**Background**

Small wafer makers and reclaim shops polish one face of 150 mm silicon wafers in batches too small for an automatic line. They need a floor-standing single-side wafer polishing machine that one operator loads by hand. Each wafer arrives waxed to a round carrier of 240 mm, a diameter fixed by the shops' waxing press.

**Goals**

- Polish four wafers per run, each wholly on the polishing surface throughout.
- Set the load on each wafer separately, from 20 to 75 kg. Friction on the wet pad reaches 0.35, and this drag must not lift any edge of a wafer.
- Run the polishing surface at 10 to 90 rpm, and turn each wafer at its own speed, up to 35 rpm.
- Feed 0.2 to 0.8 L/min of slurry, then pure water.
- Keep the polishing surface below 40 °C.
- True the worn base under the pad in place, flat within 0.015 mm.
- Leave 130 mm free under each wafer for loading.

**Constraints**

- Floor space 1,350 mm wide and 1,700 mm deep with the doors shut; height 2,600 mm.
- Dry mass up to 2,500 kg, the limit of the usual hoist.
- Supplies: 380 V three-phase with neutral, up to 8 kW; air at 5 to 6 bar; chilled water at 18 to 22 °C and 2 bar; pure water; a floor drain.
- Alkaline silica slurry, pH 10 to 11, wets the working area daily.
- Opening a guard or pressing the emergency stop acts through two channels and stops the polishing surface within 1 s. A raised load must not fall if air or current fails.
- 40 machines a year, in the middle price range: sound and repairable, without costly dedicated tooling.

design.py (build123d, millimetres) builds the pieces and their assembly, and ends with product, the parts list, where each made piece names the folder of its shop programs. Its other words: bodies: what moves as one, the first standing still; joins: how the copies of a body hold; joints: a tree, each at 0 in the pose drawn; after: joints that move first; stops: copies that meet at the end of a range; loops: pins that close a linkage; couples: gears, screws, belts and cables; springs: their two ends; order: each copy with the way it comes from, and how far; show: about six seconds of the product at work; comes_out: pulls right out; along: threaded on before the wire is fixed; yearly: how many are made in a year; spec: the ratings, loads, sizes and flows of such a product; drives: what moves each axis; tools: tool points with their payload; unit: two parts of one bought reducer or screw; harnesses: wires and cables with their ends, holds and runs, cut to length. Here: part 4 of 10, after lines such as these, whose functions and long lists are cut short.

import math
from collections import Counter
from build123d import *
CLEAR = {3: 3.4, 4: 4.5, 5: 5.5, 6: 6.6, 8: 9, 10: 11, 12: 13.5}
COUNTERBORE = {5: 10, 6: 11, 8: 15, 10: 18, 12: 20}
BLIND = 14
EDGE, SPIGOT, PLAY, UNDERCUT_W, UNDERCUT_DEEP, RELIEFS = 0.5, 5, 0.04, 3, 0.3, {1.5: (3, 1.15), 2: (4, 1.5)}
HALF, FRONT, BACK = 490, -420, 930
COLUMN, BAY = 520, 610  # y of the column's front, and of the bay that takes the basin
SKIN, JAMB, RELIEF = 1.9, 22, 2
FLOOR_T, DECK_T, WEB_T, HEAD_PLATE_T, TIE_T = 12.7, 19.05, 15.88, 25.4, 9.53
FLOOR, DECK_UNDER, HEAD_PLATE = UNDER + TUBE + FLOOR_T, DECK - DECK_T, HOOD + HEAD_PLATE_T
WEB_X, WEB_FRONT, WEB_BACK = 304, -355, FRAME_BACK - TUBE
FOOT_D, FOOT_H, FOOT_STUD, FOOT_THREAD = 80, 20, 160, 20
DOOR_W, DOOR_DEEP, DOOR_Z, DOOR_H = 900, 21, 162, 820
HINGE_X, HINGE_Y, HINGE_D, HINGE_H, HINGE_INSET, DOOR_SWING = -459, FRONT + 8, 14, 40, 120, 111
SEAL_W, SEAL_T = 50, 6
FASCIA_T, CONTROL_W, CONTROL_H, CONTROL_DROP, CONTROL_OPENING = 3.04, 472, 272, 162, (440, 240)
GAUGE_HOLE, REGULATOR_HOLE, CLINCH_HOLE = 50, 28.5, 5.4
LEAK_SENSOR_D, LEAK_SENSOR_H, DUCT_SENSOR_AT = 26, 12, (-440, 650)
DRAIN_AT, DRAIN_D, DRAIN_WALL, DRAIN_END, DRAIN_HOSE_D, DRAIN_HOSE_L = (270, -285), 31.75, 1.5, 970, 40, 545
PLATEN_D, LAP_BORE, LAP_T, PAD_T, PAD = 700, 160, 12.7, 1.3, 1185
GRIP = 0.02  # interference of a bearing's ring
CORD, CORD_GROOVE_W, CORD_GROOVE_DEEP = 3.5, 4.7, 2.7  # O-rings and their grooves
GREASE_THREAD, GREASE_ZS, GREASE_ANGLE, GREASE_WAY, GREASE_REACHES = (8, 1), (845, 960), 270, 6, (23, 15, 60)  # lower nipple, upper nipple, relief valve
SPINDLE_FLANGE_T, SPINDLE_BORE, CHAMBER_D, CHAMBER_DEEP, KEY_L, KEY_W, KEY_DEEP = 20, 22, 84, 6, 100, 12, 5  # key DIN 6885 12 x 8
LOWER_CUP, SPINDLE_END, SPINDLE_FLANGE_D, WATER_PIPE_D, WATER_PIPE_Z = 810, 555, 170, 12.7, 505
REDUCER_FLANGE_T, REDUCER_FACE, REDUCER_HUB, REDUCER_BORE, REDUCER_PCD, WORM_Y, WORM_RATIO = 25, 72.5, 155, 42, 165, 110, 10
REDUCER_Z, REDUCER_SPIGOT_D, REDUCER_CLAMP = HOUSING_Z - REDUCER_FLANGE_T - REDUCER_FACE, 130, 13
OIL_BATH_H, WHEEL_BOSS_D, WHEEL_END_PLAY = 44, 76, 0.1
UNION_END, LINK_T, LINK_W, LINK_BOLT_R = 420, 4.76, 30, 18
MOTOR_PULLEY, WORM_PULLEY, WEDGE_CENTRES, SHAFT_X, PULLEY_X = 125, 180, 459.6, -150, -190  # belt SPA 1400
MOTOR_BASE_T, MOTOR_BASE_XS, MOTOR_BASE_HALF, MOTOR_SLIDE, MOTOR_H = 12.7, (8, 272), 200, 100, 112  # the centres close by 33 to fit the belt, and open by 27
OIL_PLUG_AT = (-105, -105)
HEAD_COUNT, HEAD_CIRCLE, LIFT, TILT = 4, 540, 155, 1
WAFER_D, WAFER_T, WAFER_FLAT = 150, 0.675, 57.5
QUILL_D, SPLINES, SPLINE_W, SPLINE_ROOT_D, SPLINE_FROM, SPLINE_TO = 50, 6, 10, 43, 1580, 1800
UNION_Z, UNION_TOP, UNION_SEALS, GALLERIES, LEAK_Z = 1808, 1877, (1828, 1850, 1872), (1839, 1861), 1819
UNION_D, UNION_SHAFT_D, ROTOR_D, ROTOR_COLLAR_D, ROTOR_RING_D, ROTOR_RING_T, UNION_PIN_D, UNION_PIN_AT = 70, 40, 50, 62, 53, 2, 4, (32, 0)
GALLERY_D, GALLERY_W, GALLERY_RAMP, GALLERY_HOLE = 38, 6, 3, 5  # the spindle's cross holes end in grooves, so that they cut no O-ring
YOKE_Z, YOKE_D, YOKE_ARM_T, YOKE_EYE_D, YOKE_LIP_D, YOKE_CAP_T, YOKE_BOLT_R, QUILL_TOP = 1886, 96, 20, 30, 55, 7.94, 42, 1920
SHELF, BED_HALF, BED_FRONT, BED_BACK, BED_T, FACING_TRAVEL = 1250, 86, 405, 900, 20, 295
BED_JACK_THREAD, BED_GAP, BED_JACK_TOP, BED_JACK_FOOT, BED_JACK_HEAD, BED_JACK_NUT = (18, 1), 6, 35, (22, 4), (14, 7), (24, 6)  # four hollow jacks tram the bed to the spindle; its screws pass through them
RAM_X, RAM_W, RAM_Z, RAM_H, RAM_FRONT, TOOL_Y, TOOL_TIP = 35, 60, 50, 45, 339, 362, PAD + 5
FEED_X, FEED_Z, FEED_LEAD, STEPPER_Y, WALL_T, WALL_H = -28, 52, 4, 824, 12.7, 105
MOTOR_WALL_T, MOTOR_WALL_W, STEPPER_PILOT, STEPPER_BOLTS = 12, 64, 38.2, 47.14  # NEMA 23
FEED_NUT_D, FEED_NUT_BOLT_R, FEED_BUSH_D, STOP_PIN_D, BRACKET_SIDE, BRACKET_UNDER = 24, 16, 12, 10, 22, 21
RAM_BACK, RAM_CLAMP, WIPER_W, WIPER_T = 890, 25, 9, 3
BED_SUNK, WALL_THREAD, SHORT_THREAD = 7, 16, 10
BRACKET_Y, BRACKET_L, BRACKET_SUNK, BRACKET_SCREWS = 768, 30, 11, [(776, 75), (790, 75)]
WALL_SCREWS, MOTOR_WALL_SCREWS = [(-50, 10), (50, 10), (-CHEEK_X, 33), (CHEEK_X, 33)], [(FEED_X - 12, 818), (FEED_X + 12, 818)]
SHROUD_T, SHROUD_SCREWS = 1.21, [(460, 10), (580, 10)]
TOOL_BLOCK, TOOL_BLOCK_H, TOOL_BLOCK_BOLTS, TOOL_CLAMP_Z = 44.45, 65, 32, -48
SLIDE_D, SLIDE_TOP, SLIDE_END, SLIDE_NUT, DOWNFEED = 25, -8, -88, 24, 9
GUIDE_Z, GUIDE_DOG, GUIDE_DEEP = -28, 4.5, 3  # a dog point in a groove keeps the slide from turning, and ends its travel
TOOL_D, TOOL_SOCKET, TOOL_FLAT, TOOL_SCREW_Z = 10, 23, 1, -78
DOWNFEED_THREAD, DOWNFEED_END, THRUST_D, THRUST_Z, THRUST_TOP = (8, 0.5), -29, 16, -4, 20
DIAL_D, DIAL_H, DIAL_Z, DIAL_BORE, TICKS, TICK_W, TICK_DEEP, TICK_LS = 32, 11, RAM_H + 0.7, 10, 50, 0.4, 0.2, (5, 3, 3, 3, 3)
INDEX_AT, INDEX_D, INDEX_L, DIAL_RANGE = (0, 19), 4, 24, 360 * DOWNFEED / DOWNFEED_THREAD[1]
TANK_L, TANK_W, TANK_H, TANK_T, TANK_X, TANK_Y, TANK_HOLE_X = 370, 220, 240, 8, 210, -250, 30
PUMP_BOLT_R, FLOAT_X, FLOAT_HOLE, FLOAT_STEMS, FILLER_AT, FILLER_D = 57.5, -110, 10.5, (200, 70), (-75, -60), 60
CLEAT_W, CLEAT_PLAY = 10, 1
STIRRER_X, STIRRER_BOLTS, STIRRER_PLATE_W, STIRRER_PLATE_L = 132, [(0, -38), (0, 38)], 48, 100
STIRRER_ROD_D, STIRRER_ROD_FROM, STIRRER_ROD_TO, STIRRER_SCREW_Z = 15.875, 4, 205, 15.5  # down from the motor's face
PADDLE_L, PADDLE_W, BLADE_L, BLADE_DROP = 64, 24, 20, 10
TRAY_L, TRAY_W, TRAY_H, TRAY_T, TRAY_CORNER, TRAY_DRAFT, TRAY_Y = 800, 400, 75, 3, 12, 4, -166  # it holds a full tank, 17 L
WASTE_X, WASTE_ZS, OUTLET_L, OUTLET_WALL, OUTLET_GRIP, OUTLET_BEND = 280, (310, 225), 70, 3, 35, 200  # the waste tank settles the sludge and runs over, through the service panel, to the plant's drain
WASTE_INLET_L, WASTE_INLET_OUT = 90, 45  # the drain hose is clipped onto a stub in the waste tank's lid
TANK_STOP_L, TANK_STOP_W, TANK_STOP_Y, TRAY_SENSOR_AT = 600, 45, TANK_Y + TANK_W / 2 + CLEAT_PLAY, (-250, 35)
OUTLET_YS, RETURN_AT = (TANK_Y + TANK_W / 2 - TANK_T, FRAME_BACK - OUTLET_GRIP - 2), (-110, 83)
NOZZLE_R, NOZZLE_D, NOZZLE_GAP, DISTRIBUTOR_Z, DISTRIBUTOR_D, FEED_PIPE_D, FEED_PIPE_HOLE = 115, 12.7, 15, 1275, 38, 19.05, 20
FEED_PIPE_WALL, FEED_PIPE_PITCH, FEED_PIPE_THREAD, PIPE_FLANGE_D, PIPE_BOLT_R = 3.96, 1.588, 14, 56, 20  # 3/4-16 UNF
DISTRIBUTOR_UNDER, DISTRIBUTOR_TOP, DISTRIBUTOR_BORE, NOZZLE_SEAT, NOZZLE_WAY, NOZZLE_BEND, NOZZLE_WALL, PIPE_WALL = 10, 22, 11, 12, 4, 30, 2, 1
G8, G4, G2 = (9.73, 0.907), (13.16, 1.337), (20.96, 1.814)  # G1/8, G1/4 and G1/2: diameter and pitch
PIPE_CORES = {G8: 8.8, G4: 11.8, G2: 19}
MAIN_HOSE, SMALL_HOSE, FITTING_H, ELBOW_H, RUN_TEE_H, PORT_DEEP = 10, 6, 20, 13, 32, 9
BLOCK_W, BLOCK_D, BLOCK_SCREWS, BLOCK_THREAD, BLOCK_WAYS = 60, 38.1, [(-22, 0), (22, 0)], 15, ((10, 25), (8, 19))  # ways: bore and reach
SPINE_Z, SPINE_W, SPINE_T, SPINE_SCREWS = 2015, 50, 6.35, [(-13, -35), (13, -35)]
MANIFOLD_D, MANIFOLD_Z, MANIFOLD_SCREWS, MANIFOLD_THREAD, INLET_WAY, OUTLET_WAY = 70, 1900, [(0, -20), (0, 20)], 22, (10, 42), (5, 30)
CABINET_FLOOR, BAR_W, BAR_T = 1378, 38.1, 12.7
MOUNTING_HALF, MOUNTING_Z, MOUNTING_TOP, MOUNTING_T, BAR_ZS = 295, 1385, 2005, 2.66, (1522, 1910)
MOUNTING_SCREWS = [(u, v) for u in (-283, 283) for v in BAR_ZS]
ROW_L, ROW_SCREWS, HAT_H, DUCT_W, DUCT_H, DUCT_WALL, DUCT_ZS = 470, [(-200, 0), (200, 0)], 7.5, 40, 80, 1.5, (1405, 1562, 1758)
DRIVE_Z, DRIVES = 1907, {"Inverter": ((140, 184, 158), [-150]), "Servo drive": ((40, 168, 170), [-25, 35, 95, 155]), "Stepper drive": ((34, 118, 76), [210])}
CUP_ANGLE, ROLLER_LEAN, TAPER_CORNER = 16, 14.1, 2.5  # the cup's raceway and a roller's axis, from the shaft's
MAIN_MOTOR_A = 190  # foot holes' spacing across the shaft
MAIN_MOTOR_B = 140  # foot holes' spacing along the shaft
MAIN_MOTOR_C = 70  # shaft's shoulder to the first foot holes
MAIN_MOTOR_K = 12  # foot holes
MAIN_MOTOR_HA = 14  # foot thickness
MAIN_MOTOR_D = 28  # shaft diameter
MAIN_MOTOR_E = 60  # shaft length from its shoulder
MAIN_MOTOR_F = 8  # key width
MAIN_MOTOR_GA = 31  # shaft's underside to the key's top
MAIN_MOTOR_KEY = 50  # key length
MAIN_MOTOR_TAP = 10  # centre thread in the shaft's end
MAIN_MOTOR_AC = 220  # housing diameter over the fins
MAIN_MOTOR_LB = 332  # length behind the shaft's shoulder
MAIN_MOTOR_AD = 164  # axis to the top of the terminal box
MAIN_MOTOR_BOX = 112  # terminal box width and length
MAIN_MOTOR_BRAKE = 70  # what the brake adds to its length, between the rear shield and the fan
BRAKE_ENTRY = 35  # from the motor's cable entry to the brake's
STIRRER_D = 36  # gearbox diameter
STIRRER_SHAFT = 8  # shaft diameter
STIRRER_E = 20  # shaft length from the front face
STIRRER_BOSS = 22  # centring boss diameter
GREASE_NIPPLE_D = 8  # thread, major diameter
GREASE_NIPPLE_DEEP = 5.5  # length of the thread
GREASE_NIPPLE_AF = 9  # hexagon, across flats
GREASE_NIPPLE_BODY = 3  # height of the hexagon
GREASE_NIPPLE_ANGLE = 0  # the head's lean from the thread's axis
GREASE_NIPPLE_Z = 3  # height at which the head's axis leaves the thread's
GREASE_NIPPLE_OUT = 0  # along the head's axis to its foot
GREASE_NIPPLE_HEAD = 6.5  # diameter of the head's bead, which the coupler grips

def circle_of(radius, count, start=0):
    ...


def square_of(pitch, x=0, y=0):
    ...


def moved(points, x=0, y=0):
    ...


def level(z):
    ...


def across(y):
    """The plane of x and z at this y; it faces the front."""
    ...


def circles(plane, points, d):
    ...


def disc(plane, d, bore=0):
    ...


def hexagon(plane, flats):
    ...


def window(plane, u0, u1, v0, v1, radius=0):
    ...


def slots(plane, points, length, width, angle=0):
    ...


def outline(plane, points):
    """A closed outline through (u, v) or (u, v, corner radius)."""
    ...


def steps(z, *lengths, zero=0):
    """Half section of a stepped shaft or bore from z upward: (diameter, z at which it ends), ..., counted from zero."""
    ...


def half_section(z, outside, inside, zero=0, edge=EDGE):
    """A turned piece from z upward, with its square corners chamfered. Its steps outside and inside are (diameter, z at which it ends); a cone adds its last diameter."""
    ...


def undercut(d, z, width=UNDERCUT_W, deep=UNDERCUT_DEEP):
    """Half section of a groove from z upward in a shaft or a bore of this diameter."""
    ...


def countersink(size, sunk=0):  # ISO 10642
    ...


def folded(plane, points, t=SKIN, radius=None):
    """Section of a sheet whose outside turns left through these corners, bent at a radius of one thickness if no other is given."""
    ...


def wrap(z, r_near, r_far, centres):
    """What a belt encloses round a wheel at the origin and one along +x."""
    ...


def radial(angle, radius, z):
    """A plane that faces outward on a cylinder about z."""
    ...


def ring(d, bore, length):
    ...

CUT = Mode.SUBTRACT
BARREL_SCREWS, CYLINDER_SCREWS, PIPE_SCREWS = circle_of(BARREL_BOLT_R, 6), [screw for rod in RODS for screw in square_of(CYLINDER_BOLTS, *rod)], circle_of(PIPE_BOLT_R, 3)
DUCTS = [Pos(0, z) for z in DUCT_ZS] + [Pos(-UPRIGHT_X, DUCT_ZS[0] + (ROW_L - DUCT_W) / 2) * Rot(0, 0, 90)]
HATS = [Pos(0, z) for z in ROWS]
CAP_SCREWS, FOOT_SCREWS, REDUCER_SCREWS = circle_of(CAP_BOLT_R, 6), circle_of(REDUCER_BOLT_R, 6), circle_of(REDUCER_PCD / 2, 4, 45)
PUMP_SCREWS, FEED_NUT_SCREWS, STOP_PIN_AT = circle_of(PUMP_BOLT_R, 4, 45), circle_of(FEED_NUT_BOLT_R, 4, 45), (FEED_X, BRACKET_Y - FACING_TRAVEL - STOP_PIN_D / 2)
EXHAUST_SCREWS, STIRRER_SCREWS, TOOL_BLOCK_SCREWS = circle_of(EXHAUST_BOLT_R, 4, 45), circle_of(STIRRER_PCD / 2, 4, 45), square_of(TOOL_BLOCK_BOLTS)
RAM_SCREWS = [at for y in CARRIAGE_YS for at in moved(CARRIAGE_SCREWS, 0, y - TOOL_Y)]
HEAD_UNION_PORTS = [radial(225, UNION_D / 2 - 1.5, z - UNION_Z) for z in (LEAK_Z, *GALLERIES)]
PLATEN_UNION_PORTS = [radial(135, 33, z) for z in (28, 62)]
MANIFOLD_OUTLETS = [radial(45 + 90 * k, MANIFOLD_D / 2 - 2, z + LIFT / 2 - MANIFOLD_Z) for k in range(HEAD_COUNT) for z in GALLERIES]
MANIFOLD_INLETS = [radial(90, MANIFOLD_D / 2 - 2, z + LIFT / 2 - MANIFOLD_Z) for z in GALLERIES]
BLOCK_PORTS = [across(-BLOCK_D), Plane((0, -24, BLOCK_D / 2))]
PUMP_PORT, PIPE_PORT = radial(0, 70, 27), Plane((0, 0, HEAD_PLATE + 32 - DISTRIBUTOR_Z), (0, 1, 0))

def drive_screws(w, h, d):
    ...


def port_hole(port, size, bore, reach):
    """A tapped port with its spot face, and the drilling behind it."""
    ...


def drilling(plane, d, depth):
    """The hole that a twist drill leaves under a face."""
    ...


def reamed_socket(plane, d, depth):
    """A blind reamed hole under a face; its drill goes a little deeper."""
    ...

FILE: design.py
def make_facing_ram():
    with BuildPart() as ram:
        extrude(window(Plane.XY, -RAM_W / 2, RAM_W / 2, RAM_FRONT - TOOL_Y, RAM_BACK - TOOL_Y), RAM_H)
        revolve(steps(0, (THRUST_D + 2, THRUST_TOP), (DIAL_BORE, RAM_H)), Axis.Z, mode=CUT)
        extrude(circles(Plane.XY, [INDEX_AT], INDEX_D - GRIP), RAM_H, mode=CUT)
        extrude(circles(Plane.XY, RAM_SCREWS + TOOL_BLOCK_SCREWS, CLEAR[5]), RAM_H, mode=CUT)
        extrude(circles(level(RAM_CLAMP), RAM_SCREWS + TOOL_BLOCK_SCREWS, COUNTERBORE[5]), RAM_H, mode=CUT)
        extrude(circles(Plane.YZ, moved(BRACKET_SCREWS, -TOOL_Y, -RAM_Z), CLEAR[6]), RAM_W / 2, both=True, mode=CUT)
        extrude(circles(Plane.YZ.offset(RAM_W / 2), moved(BRACKET_SCREWS, -TOOL_Y, -RAM_Z), COUNTERBORE[6]), -BRACKET_SUNK, mode=CUT)
    return ram.part


def make_tool_block():
    half = TOOL_BLOCK / 2
    with BuildPart() as block:
        extrude(window(Plane.XY, -half, half, -half, half), -TOOL_BLOCK_H)
        extrude(disc(Plane.XY, SLIDE_D), -TOOL_BLOCK_H, mode=CUT)
        extrude(circles(Plane.XY, TOOL_BLOCK_SCREWS, 5), -BLIND, mode=CUT)
        for angle, z in ((0, TOOL_CLAMP_Z), (90, GUIDE_Z)):
            extrude(disc(radial(angle, half, z), 6), -half, mode=CUT)
    return block.part


def guide_groove():
    return slots(radial(90, SLIDE_D / 2, GUIDE_Z + DOWNFEED / 2), [(0, 0)], DOWNFEED + GUIDE_DOG, GUIDE_DOG + 0.1, 90)


def make_tool_slide():
    with BuildPart() as slide:
        revolve(half_section(SLIDE_END, [(SLIDE_D - PLAY, SLIDE_TOP)], [(0, SLIDE_TOP)]), Axis.Z)
        extrude(disc(level(SLIDE_TOP), DOWNFEED_THREAD[0]), -SLIDE_NUT, mode=CUT)
        add(reamed_socket(-level(SLIDE_END), TOOL_D, TOOL_SOCKET), mode=CUT)
        extrude(disc(radial(0, 0, TOOL_SCREW_Z), 6), SLIDE_D / 2, mode=CUT)
        extrude(guide_groove(), -GUIDE_DEEP, mode=CUT)
    return slide.part


def make_downfeed_screw():
    """Its collar bears upward in the ram, drawn there by the wave washer under the dial."""
    d, top = DOWNFEED_THREAD[0], DIAL_Z + DIAL_H
    with BuildPart() as screw:
        revolve(half_section(DOWNFEED_END, [(d, THRUST_Z), (THRUST_D, THRUST_TOP), (DIAL_BORE - PLAY, top)], [(0, top)]), Axis.Z)
        revolve(undercut(d, THRUST_Z - UNDERCUT_W, deep=0.4), Axis.Z, mode=CUT)
        revolve(undercut(DIAL_BORE, THRUST_TOP), Axis.Z, mode=CUT)
        extrude(window(level(DIAL_Z), DIAL_BORE / 2 - TOOL_FLAT, DIAL_BORE, -DIAL_BORE, DIAL_BORE), DIAL_H, mode=CUT)
    return screw.part


def make_downfeed_dial():
    vee = [(-TICK_W / 2, 0), (0, -TICK_DEEP), (TICK_W / 2, 0)]
    with BuildPart() as dial:
        revolve(half_section(0, [(DIAL_D, DIAL_H)], [(0, DIAL_H)]), Axis.Z)
        extrude(disc(Plane.XY, DIAL_BORE), DIAL_H, mode=CUT)
        extrude(disc(radial(0, 0, DIAL_H / 2), 4), DIAL_D / 2, mode=CUT)
        for k in range(TICKS):
            extrude(outline(radial(90 + 360 * k / TICKS, DIAL_D / 2, DIAL_H), vee), -TICK_LS[k % len(TICK_LS)], mode=CUT)
    return dial.part


def make_nut_bracket():
    side = RAM_X - RAM_W / 2 - FEED_X
    with BuildPart() as bracket:
        extrude(window(Plane.XZ, -BRACKET_SIDE, side, -BRACKET_UNDER, RAM_Z + RAM_H - FEED_Z, 2), -BRACKET_L)
        extrude(disc(Plane.XZ, FEED_NUT_D), -BRACKET_L, mode=CUT)
        extrude(circles(across(BRACKET_L), FEED_NUT_SCREWS, 4), BLIND, mode=CUT)
        extrude(circles(Plane.YZ.offset(side), moved(BRACKET_SCREWS, -BRACKET_Y, -FEED_Z), 6), -BLIND, mode=CUT)
    return bracket.part


def make_facing_front_wall():
    with BuildPart() as wall:
        extrude(window(Plane.XZ, -BED_HALF, BED_HALF, 0, WALL_H, 2), WALL_T)
        extrude(window(Plane.XZ, RAM_X - RAM_W / 2 - 1, RAM_X + RAM_W / 2 + 1, RAM_Z - 1, RAM_Z + RAM_H + 1, 2.5), WALL_T, mode=CUT)
        extrude(circles(Plane.XZ, [(FEED_X, FEED_Z)], FEED_BUSH_D), WALL_T, mode=CUT)
        extrude(circles(Plane.XZ, WALL_SCREWS, CLEAR[6]), WALL_T, mode=CUT)
    return wall.part


def make_facing_motor_wall():
    half = MOTOR_WALL_W / 2
    with BuildPart() as wall:
        extrude(window(Plane.XZ, -half, half, BED_T - FEED_Z, half, 2), MOTOR_WALL_T)
        extrude(disc(Plane.XZ, STEPPER_PILOT), MOTOR_WALL_T, mode=CUT)
        extrude(circles(Plane.XZ, square_of(STEPPER_BOLTS), 5), MOTOR_WALL_T, mode=CUT)
        extrude(circles(level(BED_T - FEED_Z), moved(MOTOR_WALL_SCREWS, -FEED_X, -STEPPER_Y), 6), SHORT_THREAD, mode=CUT)
    return wall.part


def make_facing_shroud():
    half, top = BED_HALF + SHROUD_T, WALL_H + SHROUD_T
    with BuildPart() as shroud:
        extrude(folded(Plane.XZ, [(half, 0), (half, top), (-half, top), (-half, 0)], SHROUD_T), BED_FRONT - WALL_T - BAY)
        extrude(circles(Plane.YZ, moved(SHROUD_SCREWS, WALL_T - BED_FRONT), CLEAR[4]), half, both=True, mode=CUT)
    return shroud.part


def make_ram_wiper():
    with BuildPart() as wiper:
        extrude(window(Plane.XZ, -RAM_W / 2 - WIPER_W, RAM_W / 2 + WIPER_W, -WIPER_W, RAM_H + WIPER_W, 3), WIPER_T)
        extrude(window(Plane.XZ, -RAM_W / 2, RAM_W / 2, 0, RAM_H), WIPER_T, mode=CUT)
    return wiper.part


# Slurry


def make_slurry_pipe():
    with BuildPart() as pipe:
        extrude(disc(Plane.XY, FEED_PIPE_D, FEED_PIPE_D - 2 * FEED_PIPE_WALL), PIPE_PORT.origin.Z)
        extrude(disc(PIPE_PORT, G4[0]), -PORT_DEEP, mode=CUT)
    return pipe.part


def make_slurry_pipe_flange():
    with BuildPart() as flange:
        extrude(disc(Plane.XY, PIPE_FLANGE_D, FEED_PIPE_D), LINK_T)
        extrude(circles(Plane.XY, PIPE_SCREWS, CLEAR[5]), LINK_T, mode=CUT)
    return flange.part


def make_distributor():
    with BuildPart() as block:
        revolve(half_section(-DISTRIBUTOR_UNDER, [(DISTRIBUTOR_D, DISTRIBUTOR_TOP)], [(0, DISTRIBUTOR_TOP)]), Axis.Z)
        revolve(steps(-NOZZLE_WAY, (DISTRIBUTOR_BORE, DISTRIBUTOR_TOP - FEED_PIPE_THREAD), (FEED_PIPE_D, DISTRIBUTOR_TOP)), Axis.Z, mode=CUT)
        for k in range(HEAD_COUNT):
            extrude(disc(radial(90 * k, 0, 0), NOZZLE_WAY), DISTRIBUTOR_D, mode=CUT)
            add(drilling(radial(90 * k, DISTRIBUTOR_D / 2, 0), NOZZLE_D, DISTRIBUTOR_D / 2 - NOZZLE_SEAT), mode=CUT)
    return block.part


def make_nozzle():
    with BuildPart() as nozzle:
        with BuildLine(Plane.XZ) as path:
            FilletPolyline((NOZZLE_SEAT, 0), (NOZZLE_R, 0), (NOZZLE_R, PAD + NOZZLE_GAP - DISTRIBUTOR_Z), radius=NOZZLE_BEND)
        sweep(disc(Plane.YZ.offset(NOZZLE_SEAT), NOZZLE_D, NOZZLE_D - 2 * NOZZLE_WALL), path.line)
    return nozzle.part


def make_tank_trough():
    with BuildPart() as trough:
        extrude(folded(Plane.YZ, [(-TANK_W / 2, TANK_H), (-TANK_W / 2, 0), (TANK_W / 2, 0), (TANK_W / 2, TANK_H)], TANK_T), TANK_L / 2 - TANK_T, both=True)
    return trough.part


def make_waste_trough():
    plain = make_tank_trough()
    with BuildPart() as trough:
        add(plain)
        extrude(circles(across(TANK_W / 2), [(WASTE_X - TANK_X, WASTE_ZS[0] - FLOOR - TRAY_T)], DRAIN_D), TANK_T, mode=CUT)
    return trough.part


def make_tank_outlet():
    return ring(DRAIN_D, DRAIN_D - 2 * OUTLET_WALL, OUTLET_L)


def make_waste_inlet():
    return ring(DRAIN_D, DRAIN_D - 2 * OUTLET_WALL, WASTE_INLET_L)


def make_waste_outlet():  # for a hose of 32 bore at each end
    return ring(DRAIN_D, DRAIN_D - 2 * DRAIN_WALL, OUTLET_L)


def make_waste_hose():
    (high, low), start, end = WASTE_ZS, OUTLET_YS[0] + OUTLET_L, OUTLET_YS[1]
    with BuildPart() as hose:
        with BuildLine(Plane.YZ) as path:
            FilletPolyline((start - OUTLET_GRIP, high), (start + OUTLET_GRIP, high), (end - OUTLET_GRIP, low), (end + OUTLET_GRIP, low), radius=OUTLET_BEND)
        sweep(disc(Plane((0, start - OUTLET_GRIP, high), z_dir=(0, 1, 0)), DRAIN_HOSE_D, DRAIN_D), path.line)
    return hose.part


def make_tank_end():
    with BuildPart() as end:
        extrude(outline(Plane.YZ, [(-TANK_W / 2, TANK_H), (-TANK_W / 2, 0, 2 * TANK_T), (TANK_W / 2, 0, 2 * TANK_T), (TANK_W / 2, TANK_H)]), TANK_T / 2, both=True)
    return end.part


def plain_lid():
    with BuildPart() as lid:
        extrude(window(Plane.XY, -TANK_L / 2, TANK_L / 2, -TANK_W / 2, TANK_W / 2, 3), TANK_T)
        extrude(circles(Plane.XY, [(FLOAT_X, 0)], FLOAT_HOLE), TANK_T, mode=CUT)
    return lid.part


def make_lid_cleat():
    """Two under each lid locate it in its tank."""
    half = TANK_L / 2 - TANK_T - CLEAT_PLAY
    with BuildPart() as cleat:
        extrude(window(Plane.XY, -half, half, -CLEAT_W / 2, CLEAT_W / 2, 3), TANK_T)
    return cleat.part


def make_waste_lid():
    with BuildPart() as lid:
        add(plain_lid())
        extrude(circles(Plane.XY, moved([DRAIN_AT], -TANK_X, -TANK_Y), DRAIN_D), TANK_T, mode=CUT)
    return lid.part

def make_tank_lid():
    with BuildPart() as lid:
        add(plain_lid())
        extrude(circles(Plane.XY, [(TANK_HOLE_X, 0)], 100), TANK_T, mode=CUT)
        extrude(circles(Plane.XY, moved(PUMP_SCREWS, TANK_HOLE_X), CLEAR[6]), TANK_T, mode=CUT)
        extrude(circles(Plane.XY, [(STIRRER_X, 0)], STIRRER_D), TANK_T, mode=CUT)
        extrude(circles(Plane.XY, moved(STIRRER_BOLTS, STIRRER_X), CLEAR[6]), TANK_T, mode=CUT)
        extrude(circles(Plane.XY, [FILLER_AT], FILLER_D), TANK_T, mode=CUT)
        extrude(circles(Plane.XY, [RETURN_AT], G4[0]), TANK_T, mode=CUT)
    return lid.part


def make_filler_cap():
    with BuildPart() as cap:
        revolve(half_section(-TANK_T, [(FILLER_D - 1, 0), (FILLER_D + 12, 6), (FILLER_D / 2, 24)], [(0, 24)], edge=1), Axis.Z)
    return cap.part


def make_stirrer_plate():
    with BuildPart() as plate:
        extrude(window(Plane.XY, -STIRRER_PLATE_W / 2, STIRRER_PLATE_W / 2, -STIRRER_PLATE_L / 2, STIRRER_PLATE_L / 2, 6), FASCIA_T)
        extrude(disc(Plane.XY, STIRRER_BOSS + 0.3), FASCIA_T, mode=CUT)
        extrude(circles(Plane.XY, STIRRER_SCREWS, CLEAR[3]), FASCIA_T, mode=CUT)
        extrude(circles(Plane.XY, STIRRER_BOLTS, CLEAR[6]), FASCIA_T, mode=CUT)
    return plate.part


def make_stirrer_rod():
    with BuildPart() as rod:
        extrude(disc(level(STIRRER_ROD_FROM), STIRRER_ROD_D), STIRRER_ROD_TO - STIRRER_ROD_FROM)
        add(reamed_socket(-level(STIRRER_ROD_FROM), STIRRER_SHAFT, STIRRER_E + 1 - STIRRER_ROD_FROM), mode=CUT)
        extrude(disc(radial(0, 0, STIRRER_SCREW_Z), 4), STIRRER_ROD_D / 2, mode=CUT)
    return rod.part


def make_stirrer_paddle():
    """Two pitched blades keep the abrasive from settling."""
    with BuildPart() as paddle:
        extrude(window(Plane.XY, -PADDLE_L / 2, PADDLE_L / 2, -PADDLE_W / 2, PADDLE_W / 2), SKIN)
        for angle in (0, 180):
            heel = PADDLE_W / 2 + 2 * SKIN
            extrude(folded(radial(angle, PADDLE_L / 2, 0), [(0, 0), (heel, 0), (heel + BLADE_DROP, BLADE_DROP)]), -BLADE_L)
    return paddle.part


def tray_body(grow, height):
    """The room in the drip tray, grown by this much all round."""
    with BuildPart() as body:
        extrude(window(level(TRAY_T - grow), -TRAY_L / 2 - grow, TRAY_L / 2 + grow, -TRAY_W / 2 - grow, TRAY_W / 2 + grow, TRAY_CORNER + grow), height - TRAY_T + grow, taper=-TRAY_DRAFT)
        fillet(body.edges().group_by(Axis.Z)[0], 4 + grow)
    return body.part


def make_drip_tray():
    outside, room = tray_body(TRAY_T, TRAY_H), tray_body(0, TRAY_H + 1)
    with BuildPart() as tray:
        add(outside)
        add(room, mode=CUT)
    return tray.part


def make_tank_stop():
    """It is welded into the tray, between the tanks and behind them. The leak sensor stands in a notch that is open to the tray's floor."""
    half, tongue, reach = TANK_STOP_L / 2, TANK_X - TANK_L / 2 - CLEAT_PLAY, TANK_W - TANK_STOP_W
    right = [(tongue, -reach, 10), (tongue, 0), (half, 0, 3), (half, TANK_STOP_W, 3)]
    with BuildPart() as stop:
        extrude(outline(Plane.XY, right + [(-p[0], *p[1:]) for p in right[::-1]]), TANK_T)
        extrude(circles(Plane.XY, [TRAY_SENSOR_AT], LEAK_SENSOR_D + 0.5), TANK_T, mode=CUT)
    return stop.part


# Cooling water and cabinet


def make_port_block():
    with BuildPart() as block:
        extrude(window(Plane.XZ, -BLOCK_W / 2, BLOCK_W / 2, -BLOCK_D / 2, BLOCK_D / 2), BLOCK_D)
        extrude(disc(Plane.XZ, G2[0]), BLOCK_THREAD, mode=CUT)  # G1/2, to the chiller
        add(drilling(-Plane.XZ, PIPE_CORES[G2], BLOCK_THREAD + 1.55 * G2[1]), mode=CUT)
        add([port_hole(port, G4, *way) for port, way in zip(BLOCK_PORTS, BLOCK_WAYS)], mode=CUT)
        extrude(circles(Plane.XZ, BLOCK_SCREWS, 5), SHORT_THREAD, mode=CUT)
    return block.part


def make_water_manifold():
    """Supply and return from behind, level with the heads' unions at half their lift."""
    top = SPINE_Z - SPINE_T - MANIFOLD_Z
    with BuildPart() as manifold:
        revolve(half_section(0, [(MANIFOLD_D, top)], [(0, top)], edge=1), Axis.Z)
        add([port_hole(port, G4, *INLET_WAY) for port in MANIFOLD_INLETS], mode=CUT)
        add([port_hole(port, G8, *OUTLET_WAY) for port in MANIFOLD_OUTLETS], mode=CUT)
        extrude(circles(level(top), MANIFOLD_SCREWS, 6), -MANIFOLD_THREAD, mode=CUT)
    return manifold.part


def make_cable_spine():
    front, back = WEB_FRONT + TIE_T, BAY + SKIN - TIE_T
    with BuildPart() as spine:
        extrude(folded(Plane.YZ, [(back, -50), (back, 0), (front, 0), (front, -50)], SPINE_T, 8), SPINE_W / 2, both=True)
        extrude(circles(across(front), SPINE_SCREWS, CLEAR[6]), front - back, mode=CUT)
        with Locations(*MANIFOLD_SCREWS):
            CounterSinkHole(CLEAR[6] / 2, countersink(6) / 2, SPINE_T, 90)
    return spine.part


def make_cabinet_floor():
    with BuildPart() as floor:
        extrude(folded(Plane.YZ, [(WEB_BACK - BAY, -20), (WEB_BACK - BAY, 0), (SKIN, 0)]), WEB_X, both=True)
    return floor.part


def make_cabinet_bar():
    with BuildPart() as bar:
        extrude(window(Plane.XY, -WEB_X, WEB_X, -BAR_W / 2, BAR_W / 2), -BAR_T)
        extrude(circles(Plane.XY, [(u, 0) for u, v in MOUNTING_SCREWS[::2]], 6), -BAR_T, mode=CUT)
    return bar.part


def mounting_threads():
    rows = [tuple((row * Pos(*at)).position)[:2] for row in DUCTS + HATS for at in ROW_SCREWS]
    drives = [at for size, places in DRIVES.values() for u in places for at in moved(drive_screws(*size), u, DRIVE_Z)]
    return moved(rows + drives, 0, -MOUNTING_Z)


def make_mounting_plate():
    with BuildPart() as plate:
        extrude(window(Plane.XY, -MOUNTING_HALF, MOUNTING_HALF, 0, MOUNTING_TOP - MOUNTING_Z, 5), -MOUNTING_T)
        extrude(circles(Plane.XY, moved(MOUNTING_SCREWS, 0, -MOUNTING_Z), 7), -MOUNTING_T, mode=CUT)
        extrude(circles(Plane.XY, mounting_threads(), 4), -MOUNTING_T, mode=CUT)
    return plate.part


# Bought: standard parts

KEYS = {3: 2.5, 4: 3, 5: 4, 6: 5, 8: 6, 10: 8, 12: 10}  # hexagon key of a cap screw; button and countersunk heads take the size below
SMALL_KEYS = {4: 2.5, 5: 3, 6: 4, 8: 5}


def make_cap_screw(d, length):  # ISO 4762
    with BuildPart() as screw:
        revolve(steps(-length, (d, 0), ({3: 5.5, 4: 7, 5: 8.5, 6: 10, 8: 13, 10: 16, 12: 18}[d], d)), Axis.Z)
        extrude(hexagon(level(d), KEYS[d]), -0.55 * d, mode=CUT)
    return screw.part


def make_button_screw(d, length):  # ISO 7380
    r, h = {4: 3.8, 5: 4.75, 6: 5.25}[d], 0.55 * d
    with BuildPart() as screw:
        revolve(outline(Plane.XZ, [(0, -length), (d / 2, -length), (d / 2, 0), (r, 0), (r, 0.15 * h), (0.8 * r, 0.65 * h), (0.5 * r, h), (0, h)]), Axis.Z)
        extrude(hexagon(level(h), SMALL_KEYS[d]), -0.35 * d, mode=CUT)
    return screw.part


def make_sunk_screw(d, length):  # ISO 10642
    with BuildPart() as screw:
        revolve(outline(Plane.XZ, [(0, -length), (d / 2, -length), (d / 2, -0.62 * d), (1.12 * d, 0), (0, 0)]), Axis.Z)
        extrude(hexagon(Plane.XY, SMALL_KEYS[d]), -0.4 * d, mode=CUT)
    return screw.part


def make_hexagon_bolt(d, length):  # ISO 4017
    flats, height = {10: (16, 6.4), 12: (18, 7.5)}[d]
    with BuildPart() as bolt:
        extrude(disc(Plane.XY, d), -length)
        extrude(hexagon(Plane.XY, flats), height)
    return bolt.part


def make_set_screw(d, length, dog=0):  # ISO 4026; ISO 4028 with a dog point
    with BuildPart() as screw:
        extrude(disc(Plane.XY, d), dog - length)
        extrude(disc(Plane.XY, 0.75 * d), -length)
        extrude(hexagon(Plane.XY, d / 2), -0.4 * d, mode=CUT)
    return screw.part


def make_thumb_screw(d, length):  # DIN 653
    with BuildPart() as screw:
        revolve(half_section(-length, [(d, 0), (4 * d, 5)], [(0, 5)]), Axis.Z)
    return screw.part


def make_nut(d, flats, height):
    with BuildPart() as nut:
        extrude(hexagon(Plane.XY, flats), height)
        extrude(disc(Plane.XY, d), height, mode=CUT)
    return nut.part


def make_clinch_nut():  # M4
    with BuildPart() as nut:
        revolve(steps(-0.9, (CLINCH_HOLE, 0), (7.9, 2)), Axis.Z)
        extrude(disc(level(2), 4), -3, mode=CUT)
    return nut.part


def make_lock_nut(bore, d, height):  # DIN 981
    with BuildPart() as nut:
        revolve(outline(Plane.XZ, [(bore / 2, 0), (bore / 2 + 5, 0), (d / 2, 2), (d / 2, height), (bore / 2, height)]), Axis.Z)
        with PolarLocations(d / 2, 4):
            Box(6, 8, 2 * height, mode=CUT)
    return nut.part


def make_dowel(d, length):  # ISO 2338
    with BuildPart() as dowel:
        extrude(disc(Plane.XY, d), length)
        chamfer(dowel.edges().filter_by(GeomType.CIRCLE), d / 10)
    return dowel.part


def make_o_ring(bore, cord=CORD):
    with BuildPart() as seal:
        Torus((bore + cord) / 2, cord / 2)
    return seal.part


def make_lip_seal(bore, d, width):
    with BuildPart() as seal:
        extrude(disc(Plane.XY, d + 0.2, bore), width)
        extrude(disc(Plane.XY, d - 5, bore + 5), width - 3, mode=CUT)
    return seal.part


def make_inner_ring(bore, d, width):
    return ring(bore + 0.32 * (d - bore), bore, width)


def make_outer_ring(bore, d, width):
    """With its balls and seals."""
    with BuildPart() as outer:
        extrude(disc(Plane.XY, d, d - 0.3 * (d - bore)), width)
        extrude(disc(level(0.3), d, bore + 0.32 * (d - bore) + 0.1), width - 0.6)
    return outer.part


def raceway(bearing, angle, z):
    """The radius at z of a cone with this half angle. Raceways and rollers have one apex."""
    bore, d, width = bearing
    return ((bore + d) / 4 / math.tan(math.radians(ROLLER_LEAN)) + z - width / 2) * math.tan(math.radians(angle))


def make_taper_cup(bearing, width):
    outside, (low, high) = bearing[1] / 2, (raceway(bearing, CUP_ANGLE, z) + PLAY for z in (0, width))
    with BuildPart() as cup:
        revolve(outline(Plane.XZ, [(low, 0), (outside, 0, TAPER_CORNER), (outside, width), (high, width)]), Axis.Z)
    return cup.part


def make_taper_cone(bearing, width, rollers):
    """With its rollers and cage; the raceway lies between two ribs."""
    (bore, d, top), length, taper = bearing, 0.68 * width, math.tan(math.radians(CUP_ANGLE - ROLLER_LEAN))
    pitch = (bore + d) / 4
    roller = pitch / math.sin(math.radians(ROLLER_LEAN)) * taper
    (low_r, low), (high_r, high) = ((raceway(bearing, 2 * ROLLER_LEAN - CUP_ANGLE, z) + 0.05, z) for z in ((top - length) / 2, (top + length) / 2))
    cage = [(raceway(bearing, ROLLER_LEAN, z) + 0.4 * roller, z) for z in (top / 2 - 0.6 * length, top / 2 + 0.6 * length)]
    with BuildPart() as cone:
        revolve(outline(Plane.XZ, cage + moved(cage, -2)[::-1]), Axis.Z)
        with Locations(*[Rot(0, 0, 360 * (k + 0.5) / rollers) * Pos(pitch, 0, top / 2) * Rot(0, ROLLER_LEAN, 0) for k in range(rollers)]):
            Cone(roller - length / 2 * taper, roller + length / 2 * taper, length)
        revolve(outline(Plane.XZ, [(bore / 2, top - width), (low_r + 2, top - width), (low_r + 2, low), (low_r, low), (high_r, high), (high_r + 6, high), (high_r + 6, top), (bore / 2, top, TAPER_CORNER)]), Axis.Z)
    return cone.part


def make_spindle_key():
    with BuildPart() as key:
        extrude(slots(Plane.XY, [(0, 0)], KEY_L, KEY_W, 90), 8)
    return key.part


def make_stay_rod():
    with BuildPart() as rod:
        extrude(disc(Plane.XY, 10), -190)
    return rod.part


def make_ball_plunger():
    with BuildPart() as plunger:
        extrude(disc(Plane.XY, 8), 16)
        with Locations((0, 0, 0.75)):
            Sphere(2.25)
        extrude(hexagon(level(16), 4), -3, mode=CUT)
    return plunger.part


def make_grease_nipple():
    lean = math.radians(GREASE_NIPPLE_ANGLE)
    along = (math.sin(lean), 0, math.cos(lean))
    with BuildPart() as nipple:
        Cylinder(GREASE_NIPPLE_D / 2, GREASE_NIPPLE_DEEP, align=(Align.CENTER, Align.CENTER, Align.MAX))
        chamfer(nipple.edges().group_by(Axis.Z)[0], 0.6)
        with BuildSketch():
            RegularPolygon(GREASE_NIPPLE_AF / 2, 6, major_radius=False, rotation=30)  # a flat faces +x
        extrude(amount=GREASE_NIPPLE_BODY)
        with BuildSketch(Plane(origin=(0, 0, GREASE_NIPPLE_Z), x_dir=(along[2], 0, -along[0]), z_dir=(0, -1, 0))):  # half the head
            f = GREASE_NIPPLE_OUT
            Polygon((0, 0), (3, 0), (3, f), (2.45, f + 1.4), (2.45, f + 2.8), (GREASE_NIPPLE_HEAD / 2, f + 3.8), (GREASE_NIPPLE_HEAD / 2, f + 4.9), (1.6, f + 7.5), (0, f + 7.5), align=None)
        revolve(axis=Axis((0, 0, GREASE_NIPPLE_Z), along))
        with Locations(Plane(origin=(0, 0, GREASE_NIPPLE_Z), x_dir=(along[2], 0, -along[0]), z_dir=along).offset(GREASE_NIPPLE_OUT + 7.5)):
            Cylinder(1, 1, mode=Mode.SUBTRACT)
            with Locations((0, 0, -0.9)):
                Sphere(0.9)  # the ball that closes it
        with Locations((0, 0, -GREASE_NIPPLE_DEEP)):
            Cylinder(1.25, GREASE_NIPPLE_DEEP + GREASE_NIPPLE_Z, align=(Align.CENTER, Align.CENTER, Align.MIN), mode=Mode.SUBTRACT)
    return nipple.part


def make_grease_relief():
    with BuildPart() as valve:
        revolve(steps(-GREASE_NIPPLE_DEEP, (GREASE_THREAD[0], 0), (7, 9)), Axis.Z)
        extrude(hexagon(Plane.XY, GREASE_NIPPLE_AF), 6)
    return valve.part


def make_band_clamp(bore):  # DIN 3017
    with BuildPart() as band:
        extrude(disc(Plane.XY, bore + 1.2, bore), 9)
        extrude(circles(Plane.XZ, [(bore / 2 + 3.7, 4.5)], 7), 8, both=True)  # the worm and its housing
        extrude(hexagon(Plane.XZ.offset(8).shift_origin((bore / 2 + 3.7, -8, 4.5)), 4), -4, mode=CUT)
    return band.part


def make_levelling_foot():
    with BuildPart() as foot:
        revolve(outline(Plane.XZ, [(0, 0), (FOOT_D / 2, 0), (FOOT_D / 2, 9, 4), (18, FOOT_H), (0, FOOT_H)]), Axis.Z)
        extrude(hexagon(level(FOOT_H), 22), 10)
        extrude(disc(level(FOOT_H), FOOT_THREAD), FOOT_STUD - FOOT_H)
    return foot.part


def make_bed_jack():
    (foot, foot_h), (flats, head_h) = BED_JACK_FOOT, BED_JACK_HEAD
    with BuildPart() as jack:
        revolve(steps(-BED_GAP, (foot, foot_h - BED_GAP), (BED_JACK_THREAD[0], BED_JACK_TOP - head_h)), Axis.Z)
        extrude(hexagon(level(BED_JACK_TOP), flats), -head_h)
        extrude(disc(level(-BED_GAP), CLEAR[8]), BED_GAP + BED_JACK_TOP, mode=CUT)
    return jack.part


def make_hinge_pin_half():
    with BuildPart() as half:
        revolve(steps(-HINGE_H, (HINGE_D, 0), (8, 25)), Axis.Z)
        extrude(window(Plane.XY, -25, -3, FRONT + SKIN - HINGE_Y, -1), -HINGE_H)  # its leaf lies behind the jamb
    return half.part


def make_hinge_cap_half():
    with BuildPart() as half:
        extrude(disc(Plane.XY, HINGE_D), HINGE_H)
        extrude(window(Plane.XY, 0, -DOOR_W / 2 - HINGE_X, -2, 5), HINGE_H)
        extrude(disc(Plane.XY, 8.1), 27, mode=CUT)
    return half.part


def make_door_seal(length):
    with BuildPart() as strip:
        extrude(window(Plane.XZ, -length / 2, length / 2, -SEAL_W / 2, SEAL_W / 2), SEAL_T)
    return strip.part


def make_wafer():
    with BuildPart() as wafer:
        extrude(disc(Plane.XY, WAFER_D), WAFER_T)
        extrude(window(Plane.XY, math.sqrt(WAFER_D**2 - WAFER_FLAT**2) / 2, WAFER_D, -WAFER_D, WAFER_D), WAFER_T, mode=CUT)
    return wafer.part


# Bought: drives


def keyed(plane, d, key_w, key_top):
    """A shaft's section with its key toward +v, or the bore that takes it."""
    with BuildSketch(plane) as sketch:
        Circle(d / 2)
        Rectangle(key_w, key_top, align=(Align.CENTER, Align.MIN))
    return sketch.sketch


def on_its_feet(part):
    return part.moved(Plane(origin=(0, 0, MOTOR_H), x_dir=(0, 1, 0), z_dir=(1, 0, 0)).location)  # drawn upright, then laid on its feet


def make_main_motor_housing():
    front, back = -0.14 * MAIN_MOTOR_AC, -MAIN_MOTOR_LB + 0.4 * MAIN_MOTOR_AC  # the finned part
    with BuildPart() as housing:
        with Locations((0, 0, front)):
            Cylinder(MAIN_MOTOR_AC * 0.44, front - back, align=(Align.CENTER, Align.CENTER, Align.MAX))
            Cylinder(MAIN_MOTOR_AC * 0.48, MAIN_MOTOR_AC * 0.12, align=(Align.CENTER, Align.CENTER, Align.MAX))  # front shield
            Cylinder(MAIN_MOTOR_AC * 0.46, MAIN_MOTOR_AC * 0.09, align=(Align.CENTER, Align.CENTER, Align.MIN))
            Cylinder(MAIN_MOTOR_AC * 0.2, -front - 1, align=(Align.CENTER, Align.CENTER, Align.MIN))  # bearing seat
        long = MAIN_MOTOR_B + 3 * MAIN_MOTOR_K
        with Locations((0, -MOTOR_H, -MAIN_MOTOR_C - MAIN_MOTOR_B / 2)):
            with Locations((MAIN_MOTOR_A / 2 + 1.4 * MAIN_MOTOR_K, 0, 0)):
                Box(MAIN_MOTOR_A / 2 + 1.4 * MAIN_MOTOR_K - 0.26 * MAIN_MOTOR_AC, MAIN_MOTOR_HA, long, align=(Align.MAX, Align.MIN, Align.CENTER))  # feet
            with Locations((-MAIN_MOTOR_A / 2 - 1.4 * MAIN_MOTOR_K, 0, 0)):
                Box(MAIN_MOTOR_A / 2 + 1.4 * MAIN_MOTOR_K - 0.26 * MAIN_MOTOR_AC, MAIN_MOTOR_HA, long, align=(Align.MIN, Align.MIN, Align.CENTER))
            with Locations((0.3 * MAIN_MOTOR_AC, 0, 0), (-0.3 * MAIN_MOTOR_AC, 0, 0)):
                Box(0.08 * MAIN_MOTOR_AC, MOTOR_H - 0.25 * MAIN_MOTOR_AC, long, align=(Align.CENTER, Align.MIN, Align.CENTER))
        with Locations(*[Location((x, -MOTOR_H, z), (90, 0, 0)) for x in (-MAIN_MOTOR_A / 2, MAIN_MOTOR_A / 2) for z in (-MAIN_MOTOR_C, -MAIN_MOTOR_C - MAIN_MOTOR_B)]):
            Cylinder(MAIN_MOTOR_K / 2, 3 * MAIN_MOTOR_HA, mode=Mode.SUBTRACT)
        with Locations((0, MAIN_MOTOR_AD - 1, front - MAIN_MOTOR_BOX * 0.62)):
            Box(MAIN_MOTOR_BOX, MAIN_MOTOR_AD - MAIN_MOTOR_AC * 0.4, MAIN_MOTOR_BOX, align=(Align.CENTER, Align.MAX, Align.CENTER))  # terminal box
        with Locations((0, MAIN_MOTOR_AD - 4, front - MAIN_MOTOR_BOX * 0.62)):
            Box(MAIN_MOTOR_BOX + 4, 8, MAIN_MOTOR_BOX + 4)  # its lid
            with GridLocations(MAIN_MOTOR_BOX - 10, 0.1, 2, 1):
                with Locations((0, 4, MAIN_MOTOR_BOX / 2 - 5), (0, 4, 5 - MAIN_MOTOR_BOX / 2)):
                    Box(6, 2, 6, mode=Mode.SUBTRACT)  # screws, sunk
        with Locations(Location((MAIN_MOTOR_BOX / 2, (MAIN_MOTOR_AD + MAIN_MOTOR_AC / 2) / 2 - 4, front - MAIN_MOTOR_BOX * 0.62), (0, 90, 0))):
            with Locations((0, 0), (BRAKE_ENTRY, 0)):
                Cylinder(MAIN_MOTOR_AD * 0.08, 6)  # cable entries of motor and brake
        extrude(disc(level(back), 0.75 * MAIN_MOTOR_AC), -MAIN_MOTOR_BRAKE)  # brake
        Cylinder(MAIN_MOTOR_D / 2 + 0.1, 3 * MAIN_MOTOR_LB, mode=Mode.SUBTRACT)
        with Locations((0, 0, (front + back) / 2)):
            Cylinder(0.22 * MAIN_MOTOR_AC + 0.5, (front - back) / 2 + 6, mode=Mode.SUBTRACT)  # the rotor's room
        with BuildSketch(Plane.XY.offset(front)):
            with PolarLocations(MAIN_MOTOR_AC * 0.45, 36):
                Rectangle(MAIN_MOTOR_AC * 0.1, MAIN_MOTOR_AC * 0.018)
        extrude(amount=back - front)  # cooling fins
    return on_its_feet(housing.part)


def make_main_motor_cowl():
    length = MAIN_MOTOR_LB + MAIN_MOTOR_BRAKE
    with BuildPart() as cowl:
        with Locations((0, 0, -length)):
            Cylinder(MAIN_MOTOR_AC / 2, MAIN_MOTOR_AC * 0.4 + MAIN_MOTOR_BRAKE, align=(Align.CENTER, Align.CENTER, Align.MIN))
        fillet(cowl.edges().group_by(Axis.Z)[0], MAIN_MOTOR_AC * 0.05)
        with Locations((0, 0, 3 - length)):
            Cylinder(MAIN_MOTOR_AC * 0.47, MAIN_MOTOR_AC, align=(Align.CENTER, Align.CENTER, Align.MIN), mode=Mode.SUBTRACT)
        with BuildSketch(Plane.XY.offset(-length)):
            for k in (0.36, 0.3, 0.24, 0.18, 0.12):
                Circle(MAIN_MOTOR_AC * (k + 0.018))
                Circle(MAIN_MOTOR_AC * (k - 0.018), mode=Mode.SUBTRACT)
            with PolarLocations(0, 3):
                Rectangle(MAIN_MOTOR_AC, MAIN_MOTOR_AC * 0.04, mode=Mode.SUBTRACT)  # spokes
        extrude(amount=4, mode=Mode.SUBTRACT)  # air grille
        with Locations((0, 0, 2 - length)):
            Cylinder(MAIN_MOTOR_AC * 0.1, MAIN_MOTOR_AC * 0.3, align=(Align.CENTER, Align.CENTER, Align.MIN))  # the fan's own motor
        with Locations((0, 0, 0.2 * MAIN_MOTOR_AC - length)):
            with PolarLocations(MAIN_MOTOR_AC * 0.22, 7):
                Box(MAIN_MOTOR_AC * 0.28, 3, MAIN_MOTOR_AC * 0.16)  # fan
    return on_its_feet(cowl.part)


def make_main_motor_shaft():
    with BuildPart() as shaft:
        with Locations((0, 0, MAIN_MOTOR_E)):
            Cylinder(MAIN_MOTOR_D / 2, MAIN_MOTOR_E + MAIN_MOTOR_LB + MAIN_MOTOR_BRAKE - 0.4 * MAIN_MOTOR_AC, align=(Align.CENTER, Align.CENTER, Align.MAX))  # it ends in the brake
        chamfer(shaft.edges().group_by(Axis.Z)[-1], MAIN_MOTOR_D * 0.05)
        with Locations((0, MAIN_MOTOR_GA - MAIN_MOTOR_D / 2, MAIN_MOTOR_E / 2)):
            Box(MAIN_MOTOR_F, MAIN_MOTOR_D / 2, MAIN_MOTOR_KEY, align=(Align.CENTER, Align.MAX, Align.CENTER))  # key
        with Locations((0, 0, MAIN_MOTOR_E)):
            Cylinder(MAIN_MOTOR_TAP / 2, 4 * MAIN_MOTOR_TAP, mode=Mode.SUBTRACT)
        with Locations((0, 0, 0.13 * MAIN_MOTOR_AC - MAIN_MOTOR_LB / 2)):
            Cylinder(0.22 * MAIN_MOTOR_AC, MAIN_MOTOR_LB / 2 - 0.27 * MAIN_MOTOR_AC)  # rotor
    return on_its_feet(shaft.part)


def make_worm_reducer():
    """Size 110, lying on its side: the hollow shaft runs along z, the worm along x."""
    with BuildPart() as case:
        extrude(window(Plane.XY, -126, 126, -127.5, 167.5), 39, both=True)
        for y in (-127.5, 153.5):
            extrude(window(Plane.XY, -126, 126, y, y + 14), 72, both=True)  # feet
            extrude(circles(across(y), [(x, z) for x in (-85, 85) for z in (-57.5, 57.5)], 14), -14, mode=CUT)
        extrude(disc(Plane.XY, 192), REDUCER_FACE, both=True)
        extrude(disc(Plane.XY, REDUCER_SPIGOT_D - PLAY), REDUCER_FACE + 3, both=True)
        extrude(circles(Plane.YZ.offset(SHAFT_X), [(WORM_Y, 0)], 84), 126 - SHAFT_X)
        extrude(circles(Plane.YZ.offset(SHAFT_X), [(WORM_Y, 0)], 42.2), 120 - SHAFT_X, mode=CUT)
        extrude(disc(Plane.XY, 67.2), REDUCER_HUB, both=True, mode=CUT)
        extrude(disc(Plane.XY, 180), OIL_BATH_H / 2, both=True, mode=CUT)  # oil bath
        for side in (-1, 1):
            extrude(circles(level(side * REDUCER_FACE), REDUCER_SCREWS, 10), -15 * side, mode=CUT)
            extrude(hexagon(Plane((*OIL_PLUG_AT, 0)), 19), 47 * side)  # filler above, drain below
        extrude(circles(Plane.XY, [OIL_PLUG_AT], 14), 58)  # breather
        extrude(hexagon(radial(270, 127.5, 15), 22), 6)  # oil level glass
    return case.part


def make_worm_wheel():
    with BuildPart() as hub:
        extrude(disc(Plane.XY, 67), REDUCER_HUB / 2, both=True)
        extrude(disc(Plane.XY, 177), 18, both=True)
        extrude(disc(Plane.XY, WHEEL_BOSS_D), (OIL_BATH_H - WHEEL_END_PLAY) / 2, both=True)  # its shoulders lie between the case's two bearings
        extrude(keyed(Plane.XY, REDUCER_BORE, 12, 24.3), REDUCER_HUB / 2, both=True, mode=CUT)
    return hub.part


def make_worm_shaft():
    with BuildPart() as worm:
        extrude(disc(Plane.YZ, 42), 119.9 - SHAFT_X)
        extrude(disc(Plane.YZ, 28), -60)
        extrude(keyed(Plane.YZ.offset(-55), 28, 8, 17), 50)
    return worm.part


def wedge_flanks(depth):
    """(height over the datum diameter, z) along two SPA grooves, or the ribs in them, down to this depth."""
    half = [5.5 + h * math.tan(math.radians(19)) for h in (2.75, -depth)]
    return [(h, z + w) for z in (-7.5, 7.5) for h, w in ((2.75, -half[0]), (-depth, -half[1]), (-depth, half[1]), (2.75, half[0]))]


def make_wedge_pulley(d):
    with BuildPart() as pulley:
        revolve(outline(Plane.XZ, [(0, -17.5), (d / 2 + 2.75, -17.5), *moved(wedge_flanks(11), d / 2), (d / 2 + 2.75, 17.5), (0, 17.5)]), Axis.Z)
        extrude(keyed(Plane.XY, 28, 8, 17.3), 17.5, both=True, mode=CUT)
    return pulley.part


def make_wedge_belt():
    flanks = wedge_flanks(7.25)
    with BuildPart() as belt:
        extrude(wrap(0, WORM_PULLEY / 2 + 4.5, MOTOR_PULLEY / 2 + 4.5, WEDGE_CENTRES), flanks[-1][1], both=True)
        loft([wrap(z, WORM_PULLEY / 2 + h, MOTOR_PULLEY / 2 + h, WEDGE_CENTRES) for h, z in flanks], ruled=True, mode=CUT)
    return belt.part


def make_platen_union():
    with BuildPart() as body:
        extrude(disc(Plane.XY, 70), SPINDLE_END - 20 - UNION_END)
        revolve(steps(15, (14, 45), (30.1, SPINDLE_END - UNION_END)), Axis.Z, mode=CUT)
        add([port_hole(port, G2, 12, 33) for port in PLATEN_UNION_PORTS], mode=CUT)
        extrude(circles(Plane.XY, circle_of(LINK_BOLT_R, 2), 6), 12, mode=CUT)
        extrude(disc(level(45), 17, WATER_PIPE_D + 0.1), 45)  # the supply pipe turns in this bush
    return body.part


def make_platen_union_rotor():
    with BuildPart() as rotor:
        revolve(steps(-55, (30, 0), (27, 18)), Axis.Z)
        extrude(hexagon(Plane.XY, 36), -19.9)
        extrude(disc(level(-55), 21), 73, mode=CUT)
    return rotor.part


def make_head_union():
    height = UNION_TOP - UNION_Z
    with BuildPart() as body:
        revolve(half_section(0, [(UNION_D, height)], [(ROTOR_D + 0.1, height)]), Axis.Z)
        for port in HEAD_UNION_PORTS:
            extrude(disc(level(port.origin.Z), ROTOR_D + 7), GALLERY_W / 2, both=True, mode=CUT)
            add(port_hole(port, G8, PIPE_CORES[G8], (UNION_D - UNION_SHAFT_D) / 2), mode=CUT)
        extrude(circles(level(height), [UNION_PIN_AT], UNION_PIN_D), YOKE_CAP_T)
    return body.part


def make_head_union_rotor():
    """Its collar is clamped on the spindle, and its three O-rings turn with it."""
    top = UNION_TOP + ROTOR_RING_T
    with BuildPart() as rotor:
        revolve(half_section(SPLINE_TO, [(ROTOR_COLLAR_D, UNION_Z - 0.1), (ROTOR_D, UNION_TOP + 0.1), (ROTOR_RING_D, top)], [(UNION_SHAFT_D + PLAY, top)], SPLINE_TO), Axis.Z)
        for z in UNION_SEALS:
            extrude(disc(level(z - SPLINE_TO), UNION_SHAFT_D + 2 * CORD_GROOVE_DEEP), CORD_GROOVE_W / 2, both=True, mode=CUT)
        extrude(circles(Plane.YZ, [(0, z - SPLINE_TO) for z in GALLERIES], GALLERY_HOLE), ROTOR_D, both=True, mode=CUT)
    return rotor.part
